**Kick-off memo: corner patch fitting for frameless glass doors**

Shopfitters buy our floor springs and door patches, but go elsewhere for the fitting at the upper hinge-side corner of the doorway. We need an L-shaped patch fitting that ties the pane above the door (overpanel) to the full-height pane beside it (sidelight) and carries the door's top pivot. Plan on 20,000 a year at a factory cost of about €20.

**Glass**
- Toughened, 10 or 12 mm, from one kit.
- Holes are 20 mm and may lie 1.5 mm off place. On the glass drawing, at least 24 mm must stay between a hole and any edge, cut-out or other hole.

**Door**
- Up to 130 kg, 1,300 mm wide and 2,100 mm high. A floor spring carries its weight.
- Its top patch has a 15 mm plastic socket. The pivot must end 21 mm below the overpanel's edge, within 0.5 mm of the glass's middle plane, and let the door tilt while it is hung.
- Floor springs put the axis 55 or 65 mm from the sidelight's edge. Allow 3 mm of adjustment beyond each, after hanging.

**Size and look**
- At most 250 mm along the overpanel, 125 mm down the sidelight and 38 mm thick, in bands no wider than 60 mm.
- At most 1.1 kg: the fitter holds it up with one hand.
- Mirror-bright metal on both faces, no screw heads in sight, indoor use with wet cleaning.
- Only the pivot may enter the door gaps. Nothing else may stand more than 2 mm proud.

**Use**
- One fitting for left and right doors.
- With the door locked, a person at one face must not be able to take the fitting apart or free the door.

We are a door-hardware maker. We can pay for permanent tooling, but our assemblers do no skilled hand fitting.

---

**What the door does to the corner**

The floor spring takes the weight, so the pivot sees only the couple that keeps the door upright: 130 × 9.81 × (650 − 55) / 2,100 ≈ 360 N. It acts along the glass when the door is shut and across it when the door is open. The fitting must pass it into two panes without metal touching glass.

The pivot lies in the middle plane of the glass, so metal must stand where the overpanel would be. That pane therefore needs a cut-out at its lower corner, and the cut-out governs where the screws can go.

**Choosing the layout**

| Question | Chosen | Alternative | Why it loses |
|---|---|---|---|
| Bright outside | Thin covers over aluminium clamp plates | Plates in polished stainless | The plates hold about 190 cm³; at 7.9 g/cm³ that is 1.5 kg, over the 1.1 kg limit, with screw heads in view |
| Plate metal | Aluminium, about 0.5 kg | Zinc | 190 cm³ × 6.7 g/cm³ = 1.3 kg for the plates alone |
| Second overpanel screw | Through a notch in the cut-out, beside the pivot | A full hole above the cut-out | Its centre would lie 28 + 24 + 10 = 62 mm from the pane's edge, outside a 60 mm band |
| | | Two holes beyond the cut-out | 44 mm more length: 265 mm over the studs, against 250 |
| Screw size | Four M6 | M8 | With the same 3.2 mm boss wall and the same bush wall, only 0.9 mm of play stays in a 20 mm hole; 1.5 mm is needed |
| Two glass thicknesses | Two 1 mm gaskets on each face, one left out for 12 mm | One gasket on each face for both | The pivot would shift 1 mm from the middle plane between the two |
| Pivot setting | Sliding carrier | Eccentric pin | 16 mm of travel needs an 8 mm throw, which swings the pin 8 mm out of plane |

**Gripping two panes without touching them**

Each pane is held at two places, so it cannot turn about one screw. At 10 N m a countersunk M6 gives about 6 kN (torque factor 0.28), hence 12 kN on each pane. With friction of 0.15 on two faces, each pane resists 2 × 0.15 × 12 = 3.6 kN of sliding, ten times the door's load.

The stack is 10 + 4 × 1 or 12 + 2 × 1, so the plates stand 14 mm apart on either glass. A 9.6 mm nylon bush lines each hole and the notch. It is shorter than the thinnest 10 mm pane, about 9.7 mm, so the gaskets take the squeeze. The bush has 0.9 mm of play in the glass and 1.1 mm round the 13 mm boss. The bosses are 5 mm high and never meet.

The cut-out is 28 mm deep with a 33° flank and leaves 24.3 mm of glass to the arm's hole. The body's block clears it by 2 mm.

Three clamp screws enter from the rear and the corner one from the front, so neither face gives access to all four.

**A pivot that moves but does not slip**

The pin's barrel is 14.94 mm across for the 15 mm socket and narrows to 13 mm at both ends, so that the door can tilt. The load acts 17 mm above the pin's seat: 360 × 17 / (π × 13³ / 32) = 28 MPa, against 355 MPa yield.

The pin is pressed and riveted into a steel carrier, a bar with slotted ends under two M6 screws. The slot ends stop it at 52 and 68 mm from the sidelight.

- Load along the arm: each screw takes 180 N, plus 360 × 23.5 / 58 = 146 N from the overhang, together 232 N. Friction holds about 0.15 × 6,000 = 900 N.
- Load across the glass: the bar tries to lift about its far edge with 360 × 33 / 9.5 = 1.25 kN, shared by two screws preloaded to about 6 kN each.

Serrated lock washers sit under the heads.

The counter plate closes over the carrier from behind with a 3.5 mm wall, which has a hole of about 11 mm for each screw's head. Through an open notch, anyone at the rear could undo both screws and draw the pivot out. Behind the wall the loose carrier can move 1.2 mm back on glass, while its hub needs 3 + 10.5 = 13.5 mm to leave the block. It can rise about 1 mm, and sinking only takes the pin deeper into the door's socket.

**Covers that show no screws**

Each cover is a 0.8 mm stainless tray. Three sprung studs in the casting's edges enter 3 mm holes in its flange, at the two ends of the arm and the end of the leg, away from the door gaps. Foam pads push the cover out against the studs so that it cannot rattle. Along the door side the flanges deepen and hide the carrier, leaving a seam of 1 mm when shut on the bushes and 1.4 mm on glass; a 38 × 24 mm window lets the pin travel.

The leg's door-side edge lies 5 mm behind the sidelight's edge. Flush with it, the covers' 5 mm inner radius would fill the corner where the door gaps meet.

At the inner corner the flange would be 9.8 mm deep round a 5 mm radius, more than drawing can stretch. It is cut back to 2 mm there, and the black castings show.

**Pieces and how they are made**

At 20,000 a year dies and moulds pay. Machining ribs, block and pocket from solid on 40,000 plates would not suit a €20 fitting.

| Piece | Material | Process | What it asks of the shape |
|---|---|---|---|
| Body, counter plate | Aluminium A380, black powder coat | Die cast, then drilled, tapped and reamed in a jig | 5 mm webs, 3 mm ribs, 2° to 5° draft, cores from the cover side |
| Covers, a mirrored pair | Stainless 304 | Blanked, drawn, trimmed, pierced, polished | One thickness, 1.6 mm inside edge radius |
| Carrier | Cast steel, zinc plated | Investment cast; seat drilled and reamed | Slots cast in, rounded inner corners |
| Pivot pin | Steel S355, zinc plated | Turned, riveted after plating | Tail, shoulder and barrel in one chucking |
| Gaskets | Compressed aramid-fibre sheet, a hard gasket card | Steel-rule die | Flat, rounded corners |
| Bushes | PA6 | Injection moulded | Even 1.4 mm wall, 0.5° draft |
| Pads | Adhesive foam | Steel-rule die | Flat, rounded corners |

Bought: four M6 × 30 countersunk screws, two M6 × 16 socket screws, two lock washers and six press-in spring plungers. One thread size serves throughout.

**Putting it together**

1. Press the pin into the carrier and rivet it.
2. Press the plungers into both castings, hang the gaskets on the bosses and stick on the pads.
3. Lay the carrier on the body's block; add washers and screws.
4. Put on the bushes, then the counter plate, and run in the four clamp screws.
5. Press the studs in and push on the covers.

On site the fitter removes the covers and counter plate, and takes out one gasket of each pair for 12 mm glass.

**Check against the brief**

| Target | Verdict |
|---|---|
| 10 and 12 mm glass, one kit | Met: plates 14 mm apart on both |
| Holes 1.5 mm off | Met: 2.0 mm |
| 24 mm of glass left on the drawing | Met: 24.3 mm at the tightest place; a hole 1.5 mm off towards the cut-out leaves 22.8 mm |
| 130 kg door | To be tested: the pin and the carrier's grip hold by calculation at both ends of travel, but the castings need a load test |
| 15 mm socket, 21 mm reach | Met: 14.94 mm, or 14.97 mm with its zinc, and 21 mm |
| Within 0.5 mm of middle plane | Not shown: 0.2 mm on nominal glass, 0.35 mm on a pane 0.3 mm over its nominal thickness, which leaves 0.15 mm for the tolerances of two gaskets, the block and the carrier. The block must stand 0.2 mm higher to centre the pin on nominal glass, and those tolerances must be added up |
| Door tilts while hung | To be tested |
| Axis at 55 and 65 mm, 3 mm beyond | Met: 52 to 68 mm, with the rear cover off |
| 250 × 125 × 38 mm, 60 mm bands | Met: 221 × 111.5 mm over the studs, 33.6 mm thick, bands 53 and 45 mm |
| 1.1 kg | Met: castings 0.5 kg, covers 0.25 kg and all other pieces 0.25 kg make about 1 kg |
| Bright, no screw heads | Met; wet cleaning to be tested |
| Door gaps clear, 2 mm proud elsewhere | Met: the covers' 5 mm inner radius lies wholly over the sidelight, the arm is flush with the overpanel's edge, and the studs stand 1.5 mm proud |
| Both hands | Met: turned front to back |
| Secure from one face | To be tested where the rear faces outside: the plates stay joined, and with both carrier screws out the carrier can move 1.2 mm back, against the 13.5 mm that would free it. A test must show that the counter plate still traps it when held by the corner clamp screw alone |
| No skilled hand fitting | To be tested on the line |
| €20 | Not costed; served by cast shapes, one thread size and pieces cut from flat sheet. Piece prices, finishing and assembly time must be added up before dies are ordered |

These weak spots stay open. Clamp pressure gathers round the screws. Small areas at the thread mouths and at the root of the boss by the pivot may pass the casting's yield of 160 MPa, so the boss's 0.8 mm root radius must grow and the thread mouths need countersinks; then tightening must be tested. The stretch at the covers' inner corner needs a drawing trial. Releasing a cover takes a pin thinner than 3 mm, and the overpanel needs this fitting's own cut-out template. We issue it to the glass works as a full-size drawing, since the pane must be cut before it is toughened.

design.py (build123d, millimetres) builds the pieces and their assembly, and ends with product, the parts list, where each made piece names the folder of its shop programs. Its other words: bodies: what moves as one, the first standing still; joins: how the copies of a body hold; joints: a tree, each at 0 in the pose drawn; after: joints that move first; holds_by: the pair that keeps a setting, or hand, or load; stops: copies that meet at the end of a range; order: each copy with the way it comes from, and how far; show: about six seconds of the product at work; stands: false if it is held, hung or bolted down; mounted: what a wall, door or bench holds; set: formed after fitting; comes_out: pulls right out; part_of: the larger machine; carries: the load of its use; yearly: how many are made in a year; spec: the ratings, loads, sizes and flows of such a product; aside: pushed off its place meanwhile.

FILE: design.py
"""L-shaped patch fitting that ties an overpanel to a sidelight and carries the top pivot of a glass door."""
from math import radians, tan

from build123d import *


# Covers. They and the castings lie with x along the arm, y along the leg and z = 0 on the casting's glass side.
LENGTH, HEIGHT = 218, 110
ARM, LEG = 53, 45
CORNER_R, CROOK_R, EDGE_R = 3.5, 5, 2.4
LEG_X = LENGTH - LEG - CROOK_R  # the sidelight's edge; the leg lies behind it, so that the crook stays out of the door gaps
SHEET = 0.8
LIP_X, LIP_L, SEAM = 25, 137, 1  # the deep flanges on the door side
WINDOW_L, WINDOW_W = 38, 24
TRIM_R = 0.5
RELIEF_UP, RELIEF_R, RELIEF_RIM = 12.5, 4, 2  # at the crook the flange is cut back to the rounded edge

# Cover studs: bought spring plungers, pressed into 4 H7 holes down to their collars
STUD_D, STUD_PROUD, STUD_HOLE = 2.8, 1.5, 3
STUD_L, STUD_STROKE = 6, 2.7
SLEEVE_D, SLEEVE_L, SLEEVE_TIGHT, SLEEVE_DRILL = 4, 10.7, 0.02, 12
COLLAR_D, COLLAR_T, COLLAR_HOLE = 4.6, 0.9, 4.7

# The stack from the middle outward. On 10 mm glass two gaskets lie on each face and on 12 mm glass one,
# so that the castings stand 14 apart on either, with the pin in the middle of the pane.
SLOT = 9.6  # shut on the bushes, so that the thinnest glass squeezes the gaskets
OPENING = 3  # room to set the panes
GASKET, LAYERS, GASKET_SHEET = 1, 2, "compressed aramid fibre, NBR bound"
GASKET_INSET, GASKET_R = 3, 2
PLATE = 8.5
PAD_GAP = 0.5
FACE_Y = SLOT / 2 + LAYERS * GASKET
COVER = PLATE + PAD_GAP + SHEET

# Pivot pin
SOCKET_D, PIN_PLAY = 15, 0.06  # it runs in the trade's 15 mm socket in the door's top patch
PIN_D = SOCKET_D - PIN_PLAY
BARREL_L, PIN_OUT, PIN_EDGE, CENTRE_D = 19, 21, 0.3, 1.5
PIVOT_FAR = 65  # from the sidelight's edge
PIVOT_NEAR, PIVOT_SPARE = 55, 3
PIN_X = LEG_X - PIVOT_FAR
MID_X = LEG_X - (PIVOT_FAR + PIVOT_NEAR) / 2
TRAVEL = PIVOT_FAR - PIVOT_NEAR + 2 * PIVOT_SPARE
SEAT_D, SEAT_L, SEAT_TIGHT = 13, 11, 0.01  # the neck runs on into an H7 seat without a step; the zinc adds 0.03
NECK_D = SEAT_D + SEAT_TIGHT
TAIL_D, TAIL_HOLE, RIVET_D, RIVET_STOCK, LEAD_IN = 9.9, 10, 13, 0.7, 0.5
DRILL_POINT = 118  # the floor of the seat, on which the pin's shoulder stands

# Carrier
BAR_TOP, BAR_Y, BAR_T = ARM - 2.5, 3, 8
HUB_W, DISH_D = 26, 19
DISH_DEEP = (DISH_D - SEAT_D) / 2
HUB_FRONT, HUB_CHAMFER = 10.5, 5
BAR_L, BAR_H, BAR_R, BAR_WEB = 86, 19, 2, 3.5
LOCK_D, LOCK_L, LOCK_PITCH, LOCK_SPAN = 6, 16, 1, 58  # M6 carrier screws
FORK_W, RECESS_W = 6.6, 14
WASHER_BORE, WASHER_D, WASHER_T = 6.1, 12, 1.2  # NF E25-511 Z M6
BAR_FOOT = BAR_TOP - BAR_H
LOCKS = [(MID_X + side * LOCK_SPAN / 2, BAR_TOP - BAR_H / 2) for side in (-1, 1)]
PIN_H, TAIL_L = ARM + PIN_OUT - BAR_TOP + DISH_DEEP, BAR_H - DISH_DEEP

# Clamp screws, in 20 mm glass holes
HOLE_UP, HOLE_IN, HOLE_SPAN, HOLE_END = 37, 36, 73, 17  # from the panes' edges, between holes, from the arm's end
NOTCH_UP = 38  # the screw by the pivot passes through a round notch, 20 wide, in the overpanel's cut-out
AT_ARM = (HOLE_END, ARM - HOLE_UP)
AT_CORNER = (LEG_X + HOLE_IN, ARM - HOLE_UP)
AT_LEG = (LEG_X + HOLE_IN, ARM - HOLE_UP + HOLE_SPAN)
AT_PIVOT = (MID_X, ARM - NOTCH_UP)
# The fitter reaches both faces from the doorway.
FROM_REAR, FROM_FRONT = [AT_ARM, AT_PIVOT, AT_LEG], [AT_CORNER]
CLAMP_D, CLAMP_L, CLAMP_PITCH, CLAMP_HOLE = 6, 30, 1, 6.6  # tightened to 10 N m, which gives 6 kN under a countersunk head
HEAD_D, SINK_D = 2.24 * CLAMP_D, 14  # ISO 10642 head and its countersink
HEAD_Y = FACE_Y + PLATE - (SINK_D - HEAD_D) / 2
BOSS_D, BOSS_H = 13, 5  # on both castings; they carry the gaskets and bushes, and never meet
BUSH_D, BUSH_BORE, BUSH_DRAFT = 18.2, 15.2, 0.5  # with play inside and outside, so that each glass hole may lie 2 mm off

# Castings
INSET = SHEET + 0.4
PLATE_CROOK_R = 2
WEB, WALL, RIB, CELL_R, ROOT_R = 5, 3.5, 3, 2.5, 0.8
DRAFT, DEEP_DRAFT, CELL_DRAFT = 2, 3, 5
# The overpanel's cut-out follows the block, and leaves 24 mm of glass (twice the thickest pane) to the hole.
# Its mouth is rounded R50 and clears the deep flanges.
BLOCK_X, BLOCK_FOOT, BLOCK_SLOPE, BLOCK_R, BLOCK_ROOM = 30, 27, 33, 6, 2
BLOCK_END, BLOCK_TOP, BLOCK_H = LEG_X - CROOK_R, ARM - INSET - 1, FACE_Y + BAR_Y
POCKET_FLOOR, CARRIER_ROOM, NOTCH_R = 5, 1.2, 3
KEY_HOLE = 11  # in the counter plate; it passes a carrier screw's head, but not the washer
# Rows of cored cells: left, right, bottom, top, count. They leave a land round each clamp screw and a spine between the sidelight's two.
END_CELLS = [(5, 41, 32, 48, 2), (31, 88, 5, 26, 3), (128, 185, 5, 26, 3), (165, 202, 32, 48, 2),
             (178, 202, 51, 74, 2), (178, 189, 77, 105, 1)]
PLATE_CELLS = END_CELLS + [(44, 52, 32, 48, 1)]
BLOCK_CELLS = [(30, 73, 38.5, 48, 1), (30, 82, 30, 35.5, 1), (134, 160, 30, 35.5, 1), (143, 160, 38.5, 48, 1)]
PAD_W, PAD_T, PAD_SEAT = 8, 1.5, 0.5  # squeezed by a third, the pads press the covers against their studs
PADS = [(25, 26), (193, 26), (209, 102)]
PAD_Y = FACE_Y + PLATE - PAD_SEAT

# Studs: in the middle of both ends of the arm and of the leg's end, pointing outward
STUDS = [Plane((0, ARM / 2, PLATE / 2), z_dir=(-1, 0, 0)),
         Plane((LENGTH, ARM / 2, PLATE / 2), z_dir=(1, 0, 0)),
         Plane((LENGTH - LEG / 2, HEIGHT, PLATE / 2), z_dir=(0, 1, 0))]


def outline(inset, crook=None):
    """The L, set in from the outside of the covers."""
    low, right, top, arm, leg = inset, LENGTH - inset, HEIGHT - inset, ARM - inset, LENGTH - LEG + inset
    with BuildSketch() as plan:
        Polygon((low, low), (right, low), (right, top), (leg, top), (leg, arm), (low, arm), align=None)
        fillet(plan.vertices().sort_by_distance((leg, arm))[1:], CORNER_R - inset)
        fillet(plan.vertices().sort_by_distance((leg, arm))[0], crook or CROOK_R + inset)
    return plan.sketch


def tray(inset, rim=0):
    """The solid form of a cover, from its rim up to its rounded face."""
    with BuildPart() as form:
        with BuildSketch(Plane.XY.offset(rim)):
            add(outline(inset))
        extrude(amount=COVER - inset - rim)
        fillet(form.edges().group_by(Axis.Z)[-1], EDGE_R - inset)
    return form.part


def make_front_cover():
    door_side = Plane((0, ARM, -FACE_Y), x_dir=(1, 0, 0), z_dir=(0, -1, 0))
    with BuildPart() as relief:
        with Locations((LIP_X + LIP_L, ARM + RELIEF_UP, COVER - RELIEF_RIM)):
            Box(LEG / 2, ARM / 2, COVER, align=(Align.MIN, Align.MAX, Align.MAX))
        fillet(relief.edges().group_by(Axis.Z)[-1], RELIEF_R)
    with BuildPart() as cover:
        add(tray(0))
        add(tray(SHEET), mode=Mode.SUBTRACT)
        add(relief, mode=Mode.SUBTRACT)
        with BuildSketch(door_side) as lip, Locations((LIP_X, SEAM / 2)):
            Rectangle(LIP_L, FACE_Y - SEAM / 2, align=Align.MIN)
            fillet(lip.vertices().group_by(Axis.Y)[0], TRIM_R)
        extrude(amount=SHEET)
        with BuildSketch(door_side), Locations((MID_X, 0)):
            RectangleRounded(WINDOW_L, WINDOW_W, TRIM_R)
        extrude(amount=SHEET, mode=Mode.SUBTRACT)
        with Locations(*STUDS):
            Hole(STUD_HOLE / 2, SHEET)
    return cover.part


def make_rear_cover():
    return make_front_cover().mirror(Plane.XY)


def block_plan(grow=0):
    """The outline of the body's block, which fills the overpanel's cut-out."""
    heel = BLOCK_X + (BLOCK_TOP - BLOCK_FOOT) / tan(radians(BLOCK_SLOPE))
    with BuildSketch() as plan:
        Polygon((BLOCK_X, BLOCK_TOP), (heel, BLOCK_FOOT), (BLOCK_END, BLOCK_FOOT), (BLOCK_END, BLOCK_TOP), align=None)
        if grow:
            offset(amount=grow, kind=Kind.INTERSECTION)
    return plan.sketch


def cells(rows, within, depth, draft):
    """The hollows that the die sinks from the cover side, with ribs between them."""
    with BuildPart() as hollows:
        with BuildSketch(Plane.XY.offset(PLATE)) as plan:
            for left, right, bottom, top, count in rows:
                pitch = (right - left + RIB) / count
                with Locations(((left + right) / 2, (bottom + top) / 2)), GridLocations(pitch, 0, count, 1):
                    Rectangle(pitch - RIB, top - bottom)
            add(within, mode=Mode.INTERSECT)
            fillet(plan.vertices(), CELL_R)
        extrude(amount=-depth, taper=draft)
        fillet(hollows.edges().group_by(Axis.Z)[0], ROOT_R)
    return hollows.part


def hub_pocket():
    """The room in the block in which the carrier's hub travels."""
    with BuildPart() as pocket:
        with BuildSketch(Plane.XY.offset(POCKET_FLOOR)), Locations((MID_X, BAR_FOOT - CARRIER_ROOM)):
            RectangleRounded(HUB_W + TRAVEL + 2 * CARRIER_ROOM, 2 * BAR_H, BAR_R, align=(Align.CENTER, Align.MIN))
        extrude(amount=-POCKET_FLOOR - 2 * FACE_Y, taper=-DEEP_DRAFT)
        fillet(pocket.edges().group_by(Axis.Z)[-1], ROOT_R)
    return pocket.part


def clamp_plate(tapped, sunk, drilled, block=None):
    """What both castings share: the plate, seats for the pads, bosses with threads or behind countersinks, stud holes."""
    with BuildPart() as plate:
        extrude(outline(INSET, PLATE_CROOK_R), PLATE, taper=DRAFT)
        fillet(plate.edges().group_by(Axis.Z)[-1], ROOT_R)
        with BuildSketch(Plane.XY.offset(PLATE)), Locations(*PADS):
            RectangleRounded(PAD_W + 2 * PAD_SEAT, PAD_W + 2 * PAD_SEAT, CELL_R)
        extrude(amount=-PAD_SEAT, taper=CELL_DRAFT, mode=Mode.SUBTRACT)
        with BuildSketch(), Locations(*tapped, *sunk):
            Circle(BOSS_D / 2)
        extrude(amount=-BOSS_H, taper=DRAFT)
        fillet(plate.edges().group_by(Axis.Z)[0], ROOT_R)
        if block:
            extrude(block, -BLOCK_H, taper=DRAFT)
        glass_side = plate.faces().filter_by(Plane.XY).filter_by_position(Axis.Z, -1, 1)[0]
        fillet(glass_side.inner_wires().edges(), ROOT_R)
        if drilled:
            with Locations(*tapped):
                Hole(CLAMP_D / 2)
            with Locations(Plane.XY.offset(PLATE)), Locations(*sunk):
                CounterSinkHole(CLAMP_HOLE / 2, SINK_D / 2, counter_sink_angle=90)
            with Locations(*STUDS):
                CounterBoreHole(SLEEVE_D / 2, COLLAR_HOLE / 2, INSET + COLLAR_T, INSET + SLEEVE_DRILL)
    return plate.part


def make_body(drilled=True):
    with BuildSketch() as block:
        add(block_plan())
        fillet(block.vertices().group_by(Axis.Y)[0], BLOCK_R)
        fillet(block.vertices().group_by(Axis.Y)[-1], CELL_R)
    with BuildPart() as body:
        add(clamp_plate(FROM_REAR, FROM_FRONT, drilled, block.sketch))
        add(hub_pocket(), mode=Mode.SUBTRACT)
        add(cells(END_CELLS, outline(INSET) - block_plan(), PLATE - WEB, CELL_DRAFT), mode=Mode.SUBTRACT)
        add(cells(BLOCK_CELLS, block_plan(-RIB), PLATE + BLOCK_H - WALL, DEEP_DRAFT), mode=Mode.SUBTRACT)
        if drilled:
            with Locations(*LOCKS):
                Hole(LOCK_D / 2)
    return body.part


def make_counter_plate(drilled=True):
    with BuildPart() as pocket:  # closed from behind, so that the carrier stays in with both its screws out
        with BuildSketch(), Locations((MID_X, BAR_FOOT - CARRIER_ROOM)):
            RectangleRounded(BAR_L + TRAVEL + 2 * CARRIER_ROOM, 2 * BAR_H, NOTCH_R, align=(Align.CENTER, Align.MIN))
        extrude(amount=POCKET_FLOOR, taper=DRAFT)
        fillet(pocket.edges().group_by(Axis.Z)[-1], ROOT_R)
    with BuildPart() as plate:
        add(clamp_plate(FROM_FRONT, FROM_REAR, drilled))
        add(pocket, mode=Mode.SUBTRACT)
        with BuildSketch(), Locations(*LOCKS):
            Circle(KEY_HOLE / 2)
        extrude(amount=PLATE, taper=-DRAFT, mode=Mode.SUBTRACT)
        add(cells(PLATE_CELLS, outline(INSET), PLATE - WEB, CELL_DRAFT), mode=Mode.SUBTRACT)
    return plate.part.mirror(Plane.XY)


def forks(width, y):
    """The open slots in the ends of the carrier's bar; a root meets its screw at each end of the travel."""
    root = (LOCK_SPAN - TRAVEL - LOCK_D + FORK_W) / 2
    with BuildSketch(Plane.XZ.offset(-y)) as slots:
        for side in (-1, 1):
            SlotCenterPoint((side * BAR_L / 2, -BAR_H / 2), (side * root, -BAR_H / 2), width)
    return slots.sketch


def make_carrier(drilled=True):
    with BuildPart() as recesses:
        extrude(forks(RECESS_W, BAR_Y + BAR_WEB), -BAR_T)
        fillet(recesses.edges().group_by(Axis.Y)[0], ROOT_R)
    with BuildPart() as carrier:
        with BuildSketch(Plane.XZ.offset(-BAR_Y)):
            RectangleRounded(BAR_L, BAR_H, BAR_R, align=(Align.CENTER, Align.MAX))
        extrude(amount=-BAR_T)
        with BuildSketch() as hub, Locations((0, BAR_Y)):
            Rectangle(HUB_W, BAR_Y + HUB_FRONT, align=(Align.CENTER, Align.MAX))
            chamfer(hub.vertices().group_by(Axis.Y)[0], HUB_CHAMFER)
        extrude(amount=-BAR_H)
        fillet(carrier.edges().filter_by(Axis.Z).sort_by_distance((0, BAR_Y, 0))[:2], ROOT_R)
        extrude(forks(FORK_W, BAR_Y), -BAR_T, mode=Mode.SUBTRACT)
        add(recesses, mode=Mode.SUBTRACT)
        with BuildSketch():
            Circle(DISH_D / 2)
        extrude(amount=-DISH_DEEP, taper=45, mode=Mode.SUBTRACT)
        if drilled:
            with Locations((0, 0, -DISH_DEEP - SEAT_L)):
                CounterSinkHole(TAIL_HOLE / 2, SEAT_D / 2, counter_sink_angle=DRILL_POINT)
            with Locations(-Plane.XY.offset(-BAR_H)):
                CounterSinkHole(TAIL_HOLE / 2, RIVET_D / 2, counter_sink_angle=90)
    return carrier.part


def pin_shoulder(tail):
    """Radius and height from the tail, over the cone that meets the seat's floor, to the end of the neck's lead-in."""
    cone = [(r, -SEAT_L - (SEAT_D / 2 - r) / tan(radians(DRILL_POINT / 2))) for r in (tail, SEAT_D / 2 - LEAD_IN)]
    return [*cone, (NECK_D / 2, 2 * LEAD_IN - SEAT_L)]


def make_pivot_pin(riveted=True):
    neck, head = NECK_D / 2, RIVET_D / 2
    if riveted:
        tail = TAIL_HOLE / 2
        end = [(0, -TAIL_L), (head, -TAIL_L), (tail, head - tail - TAIL_L)]
    else:
        tail, tip = TAIL_D / 2, -TAIL_L - RIVET_STOCK
        end = [(0, tip), (tail - LEAD_IN, tip), (tail, tip + 2 * LEAD_IN)]
    with BuildPart() as pin:
        with BuildSketch(Plane.XZ):
            with BuildLine():
                barrel = SagittaArc((neck, PIN_H - PIN_EDGE), (neck, PIN_H - BARREL_L), PIN_D / 2 - neck)
                Polyline(barrel @ 0, (neck - PIN_EDGE, PIN_H), (CENTRE_D / 2, PIN_H), (0, PIN_H - CENTRE_D / 2),
                         *end, *pin_shoulder(tail), barrel @ 1)
            make_face()
        revolve(axis=Axis.Z)
    return pin.part


def make_overpanel_gasket():
    with BuildPart() as gasket:
        with BuildSketch() as plan:
            with Locations((GASKET_INSET, GASKET_INSET)):
                Rectangle(BLOCK_END - GASKET_INSET, ARM - 2 * GASKET_INSET, align=Align.MIN)
            add(block_plan(BLOCK_ROOM), mode=Mode.SUBTRACT)
            fillet(plan.vertices(), GASKET_R)
            with Locations(AT_ARM, AT_PIVOT):
                Circle(BOSS_D / 2 + ROOT_R, mode=Mode.SUBTRACT)
        extrude(amount=GASKET)
    return gasket.part


def make_sidelight_gasket():
    with BuildPart() as gasket:
        with BuildSketch():
            with Locations((LENGTH - LEG / 2, HEIGHT / 2)):
                RectangleRounded(LEG - 2 * GASKET_INSET, HEIGHT - 2 * GASKET_INSET, GASKET_R)
            with Locations(AT_CORNER, AT_LEG):
                Circle(BOSS_D / 2 + ROOT_R, mode=Mode.SUBTRACT)
        extrude(amount=GASKET)
    return gasket.part


def make_bush():  # keeps boss and screw off the glass
    with BuildPart() as bush:
        with BuildSketch():
            Circle(BUSH_D / 2)
        extrude(amount=SLOT, taper=BUSH_DRAFT)
        with BuildSketch(Plane.XY.offset(SLOT)):
            Circle(BUSH_BORE / 2)
        extrude(amount=-SLOT, taper=-BUSH_DRAFT, mode=Mode.SUBTRACT)
    return bush.part


def make_cover_pad():
    with BuildPart() as pad:
        with BuildSketch():
            RectangleRounded(PAD_W, PAD_W, GASKET_R)
        extrude(amount=PAD_T)
    return pad.part


def socket_screw(profile, key, depth):
    """A bought screw from its half section, top first, with a hexagon socket."""
    top, tip = profile[0][1], profile[-1][1]
    with BuildPart() as screw:
        with BuildSketch(Plane.XZ):
            Polygon((0, top), *profile, (0, tip), align=None)
        revolve(axis=Axis.Z)
        with BuildSketch(Plane.XY.offset(top)):
            RegularPolygon(key / 2, 6, major_radius=False)
        extrude(amount=-depth, mode=Mode.SUBTRACT)
    return screw.part


def make_clamp_screw():  # ISO 10642 M6
    return socket_screw([(HEAD_D / 2, 0), (CLAMP_D / 2, (CLAMP_D - HEAD_D) / 2), (CLAMP_D / 2, -CLAMP_L)], key=4, depth=2.6)


def make_carrier_screw():  # ISO 4762 M6
    return socket_screw([(5, 6), (5, 0), (LOCK_D / 2, 0), (LOCK_D / 2, -LOCK_L)], key=5, depth=3.3)


def make_cover_stud():  # the plunger's round-nosed pin, from its tip down
    with BuildPart() as stud:
        with Locations((0, 0, -STUD_D / 2)):
            Sphere(STUD_D / 2, arc_size1=0, align=(Align.CENTER, Align.CENTER, Align.MIN))
            Cylinder(STUD_D / 2, STUD_L - STUD_D / 2, align=(Align.CENTER, Align.CENTER, Align.MAX))
    return stud.part


def make_stud_sleeve():  # the plunger's case, which holds its spring
    with BuildPart() as sleeve, Locations((0, 0, -STUD_STROKE)):
        for across, length in ((COLLAR_D, COLLAR_T), (SLEEVE_D + SLEEVE_TIGHT, SLEEVE_L)):
            Cylinder(across / 2, length, align=(Align.CENTER, Align.CENTER, Align.MAX))
        Hole(STUD_HOLE / 2, STUD_L)
    return sleeve.part


def make_carrier_washer():  # a serrated conical lock washer, as pressed flat
    with BuildPart() as washer:
        with BuildSketch():
            Circle(WASHER_D / 2)
            Circle(WASHER_BORE / 2, mode=Mode.SUBTRACT)
        extrude(amount=WASHER_T)
    return washer.part


def upright(y, at=(0, 0)):
    """Stands a flat piece up at depth y, its z toward the front."""
    return Location((at[0], y, at[1]), (90, 0, 0))


def from_rear(y, at):
    """Places a piece at depth y, its z toward the rear."""
    return Location((at[0], y, at[1]), (-90, 0, 0))


CLAMP_PLACES = [from_rear(HEAD_Y, at) for at in FROM_REAR] + [upright(-HEAD_Y, at) for at in FROM_FRONT]
STUD_PLACES = [upright(y) * seat.offset(STUD_PROUD).location for y in (-FACE_Y, FACE_Y + PLATE) for seat in STUDS]
GASKET_PLACES = [upright(y - layer * GASKET) for y in (-SLOT / 2, FACE_Y) for layer in range(LAYERS)]

if __name__ == "__main__":
    overpanel_gasket, sidelight_gasket, bush, pad = make_overpanel_gasket(), make_sidelight_gasket(), make_bush(), make_cover_pad()
    clamp_screw, carrier_screw, washer = make_clamp_screw(), make_carrier_screw(), make_carrier_washer()
    stud, sleeve = make_cover_stud(), make_stud_sleeve()
    assembly = Compound(children=[
        upright(-FACE_Y) * make_body(),  # Body-1
        upright(FACE_Y) * make_counter_plate(),  # Counter plate-1
        upright(-FACE_Y) * make_front_cover(),  # Front cover-1
        upright(FACE_Y) * make_rear_cover(),  # Rear cover-1
        Location((PIN_X, 0, BAR_TOP)) * make_carrier(),  # Carrier-1
        Location((PIN_X, 0, BAR_TOP - DISH_DEEP)) * make_pivot_pin(),  # Pivot pin-1
        *[place * overpanel_gasket for place in GASKET_PLACES],  # Overpanel gasket
        *[place * sidelight_gasket for place in GASKET_PLACES],  # Sidelight gasket
        *[from_rear(-SLOT / 2, at) * bush for at in FROM_REAR + FROM_FRONT],  # Bush
        *[place * clamp_screw for place in CLAMP_PLACES],  # Clamp screw
        *[from_rear(BAR_Y + BAR_WEB, at) * washer for at in LOCKS],  # Carrier washer
        *[from_rear(BAR_Y + BAR_WEB + WASHER_T, at) * carrier_screw for at in LOCKS],  # Carrier screw
        *[upright(-PAD_Y, at) * pad for at in PADS],  # Cover pad
        *[from_rear(PAD_Y, at) * pad for at in PADS],  # Cover pad
        *[place * stud for place in STUD_PLACES],  # Cover stud
        *[place * sleeve for place in STUD_PLACES],  # Stud sleeve
    ])


def copies(name, *numbers):
    return [f"{name}-{n}" for n in numbers]


def thread(name, on, place, pitch):
    """The joint of a screw; positive degrees undo it, and fourteen turns take it off its thread."""
    return {"name": name, "type": "screw", "on": on, "moves": name, "at": list(place.position), "axis": list(place.z_axis.direction),
            "pitch": pitch, "range": [0, 14 * 360], "comes_out": True, "after": UNCOVERED}


def outward(stud):
    return STUD_PLACES[stud - 1].z_axis.direction


def press_in(studs):
    return [{"put": [f"Stud sleeve-{n}", f"Cover stud-{n}"], "from": list(outward(n)), "travel": 15} for n in studs]


def held_in(studs):
    return {f"Cover stud-{n}": list(outward(n) * -STUD_STROKE) for n in studs}


FRONT, REAR = [0, -1, 0], [0, 1, 0]
GASKETS = {n: [f"Overpanel gasket-{n}", f"Sidelight gasket-{n}"] for n in (1, 2, 3, 4)}
FRONT_PADS, REAR_PADS = copies("Cover pad", 1, 2, 3), copies("Cover pad", 4, 5, 6)

FRONT_STUDS, REAR_STUDS = (1, 2, 3), (4, 5, 6)
STUDS_IN = {f"stud {n}": -STUD_STROKE for n in FRONT_STUDS + REAR_STUDS}  # pressed in one by one; each then stays under the flange
PLUNGER = {"bought": f"press-in spring plunger {SLEEVE_D} x {SLEEVE_L} with collar and pin, stroke {STUD_STROKE}, 3 to 8 N",
           "material": "stainless steel 303", "finish": "stainless steel", "grams": 0.3}
COVERS_OFF = {"front cover": 30, "rear cover": 30}
UNCOVERED = STUDS_IN | COVERS_OFF
UNDONE = dict.fromkeys(("arm screw", "middle screw", "leg screw", "corner screw"), 360 * OPENING / CLAMP_PITCH)
SLACK = {"left lock": 180, "right lock": 180}
SIDE_LOAD = 360  # newtons, from a 130 kg door 1300 wide and 2100 high

product = {
    "name": "Glass door corner patch fitting with top pivot",
    "yearly": 20000,
    "pieces": {
        "Body": {"folder": "body", "material": "aluminium A380", "finish": "black paint"},  # powder coat
        "Counter plate": {"folder": "counter_plate", "material": "aluminium A380", "finish": "black paint"},  # powder coat
        "Front cover": {"folder": "front_cover", "material": "stainless steel 304", "finish": "polished stainless steel"},
        "Rear cover": {"folder": "rear_cover", "material": "stainless steel 304", "finish": "polished stainless steel"},
        "Carrier": {"folder": "carrier", "material": "cast steel", "finish": "zinc steel"},
        "Pivot pin": {"folder": "pivot_pin", "material": "structural steel S355", "finish": "zinc steel", "set": True},
        "Overpanel gasket": {"folder": "overpanel_gasket", "material": "card", "finish": "black card"},
        "Sidelight gasket": {"folder": "sidelight_gasket", "material": "card", "finish": "black card"},
        "Bush": {"folder": "bush", "material": "PA6", "finish": "black plastic"},
        "Cover pad": {"folder": "cover_pad", "material": "foam", "finish": "black foam"},
        "Clamp screw": {"bought": f"ISO10642 M{CLAMP_D}x{CLAMP_L}", "finish": "stainless steel"},
        "Carrier screw": {"bought": f"ISO4762 M{LOCK_D}x{LOCK_L}", "finish": "stainless steel"},
        "Carrier washer": {"bought": f"serrated conical lock washer NF E25-511 Z M{LOCK_D}", "material": "stainless spring steel 301",
                           "finish": "stainless steel", "grams": 0.8},
        "Cover stud": PLUNGER, "Stud sleeve": PLUNGER,
    },
    "bodies": {
        "body": ["Body-1"],
        "plate": ["Counter plate-1", *GASKETS[3], *GASKETS[4], *REAR_PADS, *copies("Stud sleeve", *REAR_STUDS)],
        "front cover": ["Front cover-1"], "rear cover": ["Rear cover-1"],
        **{name: [f"Cover stud-{n}"] for n, name in enumerate(STUDS_IN, 1)},
        "carrier": ["Carrier-1", "Pivot pin-1"],
        **{name: [f"Clamp screw-{n}"] for n, name in enumerate(UNDONE, 1)},
        "left lock": ["Carrier screw-1"], "right lock": ["Carrier screw-2"],
    },
    "joins": [
        ["Pivot pin-1", "Carrier-1", "press"], ["Pivot pin-1", "Carrier-1", "stake"],
        *[[copy, "Body-1", "glue"] for copy in FRONT_PADS],  # a self-adhesive backing
        *[[copy, "Counter plate-1", "glue"] for copy in REAR_PADS],
        *[[copy, "Body-1", "press"] for copy in copies("Stud sleeve", *FRONT_STUDS)],
        *[[copy, "Counter plate-1", "press"] for copy in copies("Stud sleeve", *REAR_STUDS)],
    ],
    "joints": [
        # The working range; with its screws out the plate comes right off
        {"name": "clamp", "type": "slide", "on": "body", "moves": "plate", "at": [MID_X, FACE_Y, ARM / 2], "axis": REAR,
         "range": [0, OPENING], "after": UNCOVERED | UNDONE, "holds_by": ["Clamp screw-1", "Counter plate-1"]},
        {"name": "pivot setting", "type": "slide", "on": "body", "moves": "carrier", "at": [PIN_X, BAR_Y, BAR_TOP - BAR_H / 2], "axis": [1, 0, 0],
         "range": [-PIVOT_SPARE, TRAVEL - PIVOT_SPARE], "after": UNCOVERED | SLACK, "holds_by": ["Carrier washer-1", "Carrier-1"]},
        *[{"name": name, "type": "slide", "on": on, "moves": name, "at": [MID_X, way[1] * FACE_Y, ARM / 2], "axis": way,
           "range": [0, COVERS_OFF[name]], "comes_out": True, "after": STUDS_IN, "holds_by": catch}
          for name, on, way, catch in (("front cover", "body", FRONT, ["Cover stud-1", "Front cover-1"]),
                                       ("rear cover", "plate", REAR, ["Cover stud-4", "Rear cover-1"]))],
        *[thread(name, on, place, CLAMP_PITCH) for name, on, place in zip(UNDONE, ("body", "body", "body", "plate"), CLAMP_PLACES)],
        *[thread(name, "body", from_rear(BAR_Y, at), LOCK_PITCH) for name, at in zip(SLACK, LOCKS)],
        *[{"name": name, "type": "slide", "on": "body" if n in FRONT_STUDS else "plate", "moves": name, "at": list(STUD_PLACES[n - 1].position),
           "axis": list(outward(n)), "range": [-STUD_STROKE, 0], "holds_by": [f"Stud sleeve-{n}", f"Cover stud-{n}"]}
          for n, name in enumerate(STUDS_IN, 1)],
    ],
    "stops": [
        {"joint": "clamp", "at": 0, "between": ["Sidelight gasket-4", "Bush-4"]},  # without glass
        {"joint": "clamp", "at": OPENING, "between": ["Counter plate-1", "Clamp screw-1"]},  # the head of the undone screw
        {"joint": "pivot setting", "at": -PIVOT_SPARE, "between": ["Carrier-1", "Carrier screw-1"]},
        {"joint": "pivot setting", "at": TRAVEL - PIVOT_SPARE, "between": ["Carrier-1", "Carrier screw-2"]},
    ],
    "order": [
        {"put": ["Body-1"]},
        *press_in(FRONT_STUDS),
        *[{"put": GASKETS[n], "from": REAR, "travel": 20} for n in (2, 1)],
        {"put": FRONT_PADS, "from": FRONT, "travel": 10},
        # The pin is riveted before the carrier goes in
        {"group": "pivot", "steps": [{"put": ["Carrier-1"]}, {"put": ["Pivot pin-1"], "from": [0, 0, 1], "travel": 25}]},
        {"put": ["@pivot"], "from": REAR, "travel": 30},
        {"put": copies("Carrier washer", 1, 2), "from": REAR, "travel": 15},
        {"put": copies("Carrier screw", 1, 2), "from": REAR, "travel": 25},
        {"put": copies("Bush", 1, 2, 3, 4), "from": REAR, "travel": 20},
        {"group": "plate", "steps": [{"put": ["Counter plate-1"]}, *press_in(REAR_STUDS),
                                     *[{"put": GASKETS[n], "from": FRONT, "travel": 20} for n in (3, 4)],
                                     {"put": REAR_PADS, "from": REAR, "travel": 10}]},
        {"put": ["@plate"], "from": REAR, "travel": 30},
        {"put": copies("Clamp screw", 1, 2, 3), "from": REAR, "travel": 35},
        {"put": ["Clamp screw-4"], "from": FRONT, "travel": 35},
        {"put": ["Front cover-1"], "from": FRONT, "travel": 25, "aside": held_in(FRONT_STUDS)},
        {"put": ["Rear cover-1"], "from": REAR, "travel": 25, "aside": held_in(REAR_STUDS)},
    ],
    "show": [
        {"move": STUDS_IN, "seconds": 0.3},
        {"move": COVERS_OFF, "seconds": 0.7},
        {"move": UNDONE | SLACK, "seconds": 0.5},
        {"move": {"clamp": OPENING}, "seconds": 0.6},
        {"move": {"pivot setting": TRAVEL - PIVOT_SPARE}, "seconds": 1},
        {"move": {"pivot setting": 0}, "seconds": 1},
        {"move": {"clamp": 0}, "seconds": 0.6},
        {"move": dict.fromkeys(UNDONE | SLACK, 0), "seconds": 0.5},
        {"move": dict.fromkeys(COVERS_OFF, 0), "seconds": 0.7},
        {"move": dict.fromkeys(STUDS_IN, 0), "seconds": 0.3},
    ],
    "carries": [{"on": ["Pivot pin-1"], "newtons": SIDE_LOAD, "way": [-1, 0, 0]}],
    "stands": False,
    "mounted": ["Body-1"],  # the two panes hold it through its gaskets, pin down
    "part_of": "frameless glass doorway",
    "spec": {"size": [218, 32, 110], "grams": 975,
             "loads": [{"on": "Pivot pin-1", "newtons": SIDE_LOAD, "way": way, "at": [PIN_X, 0, ARM + PIN_OUT - BARREL_L / 2]}
                       for way in ([-1, 0, 0], FRONT, REAR)]},
}
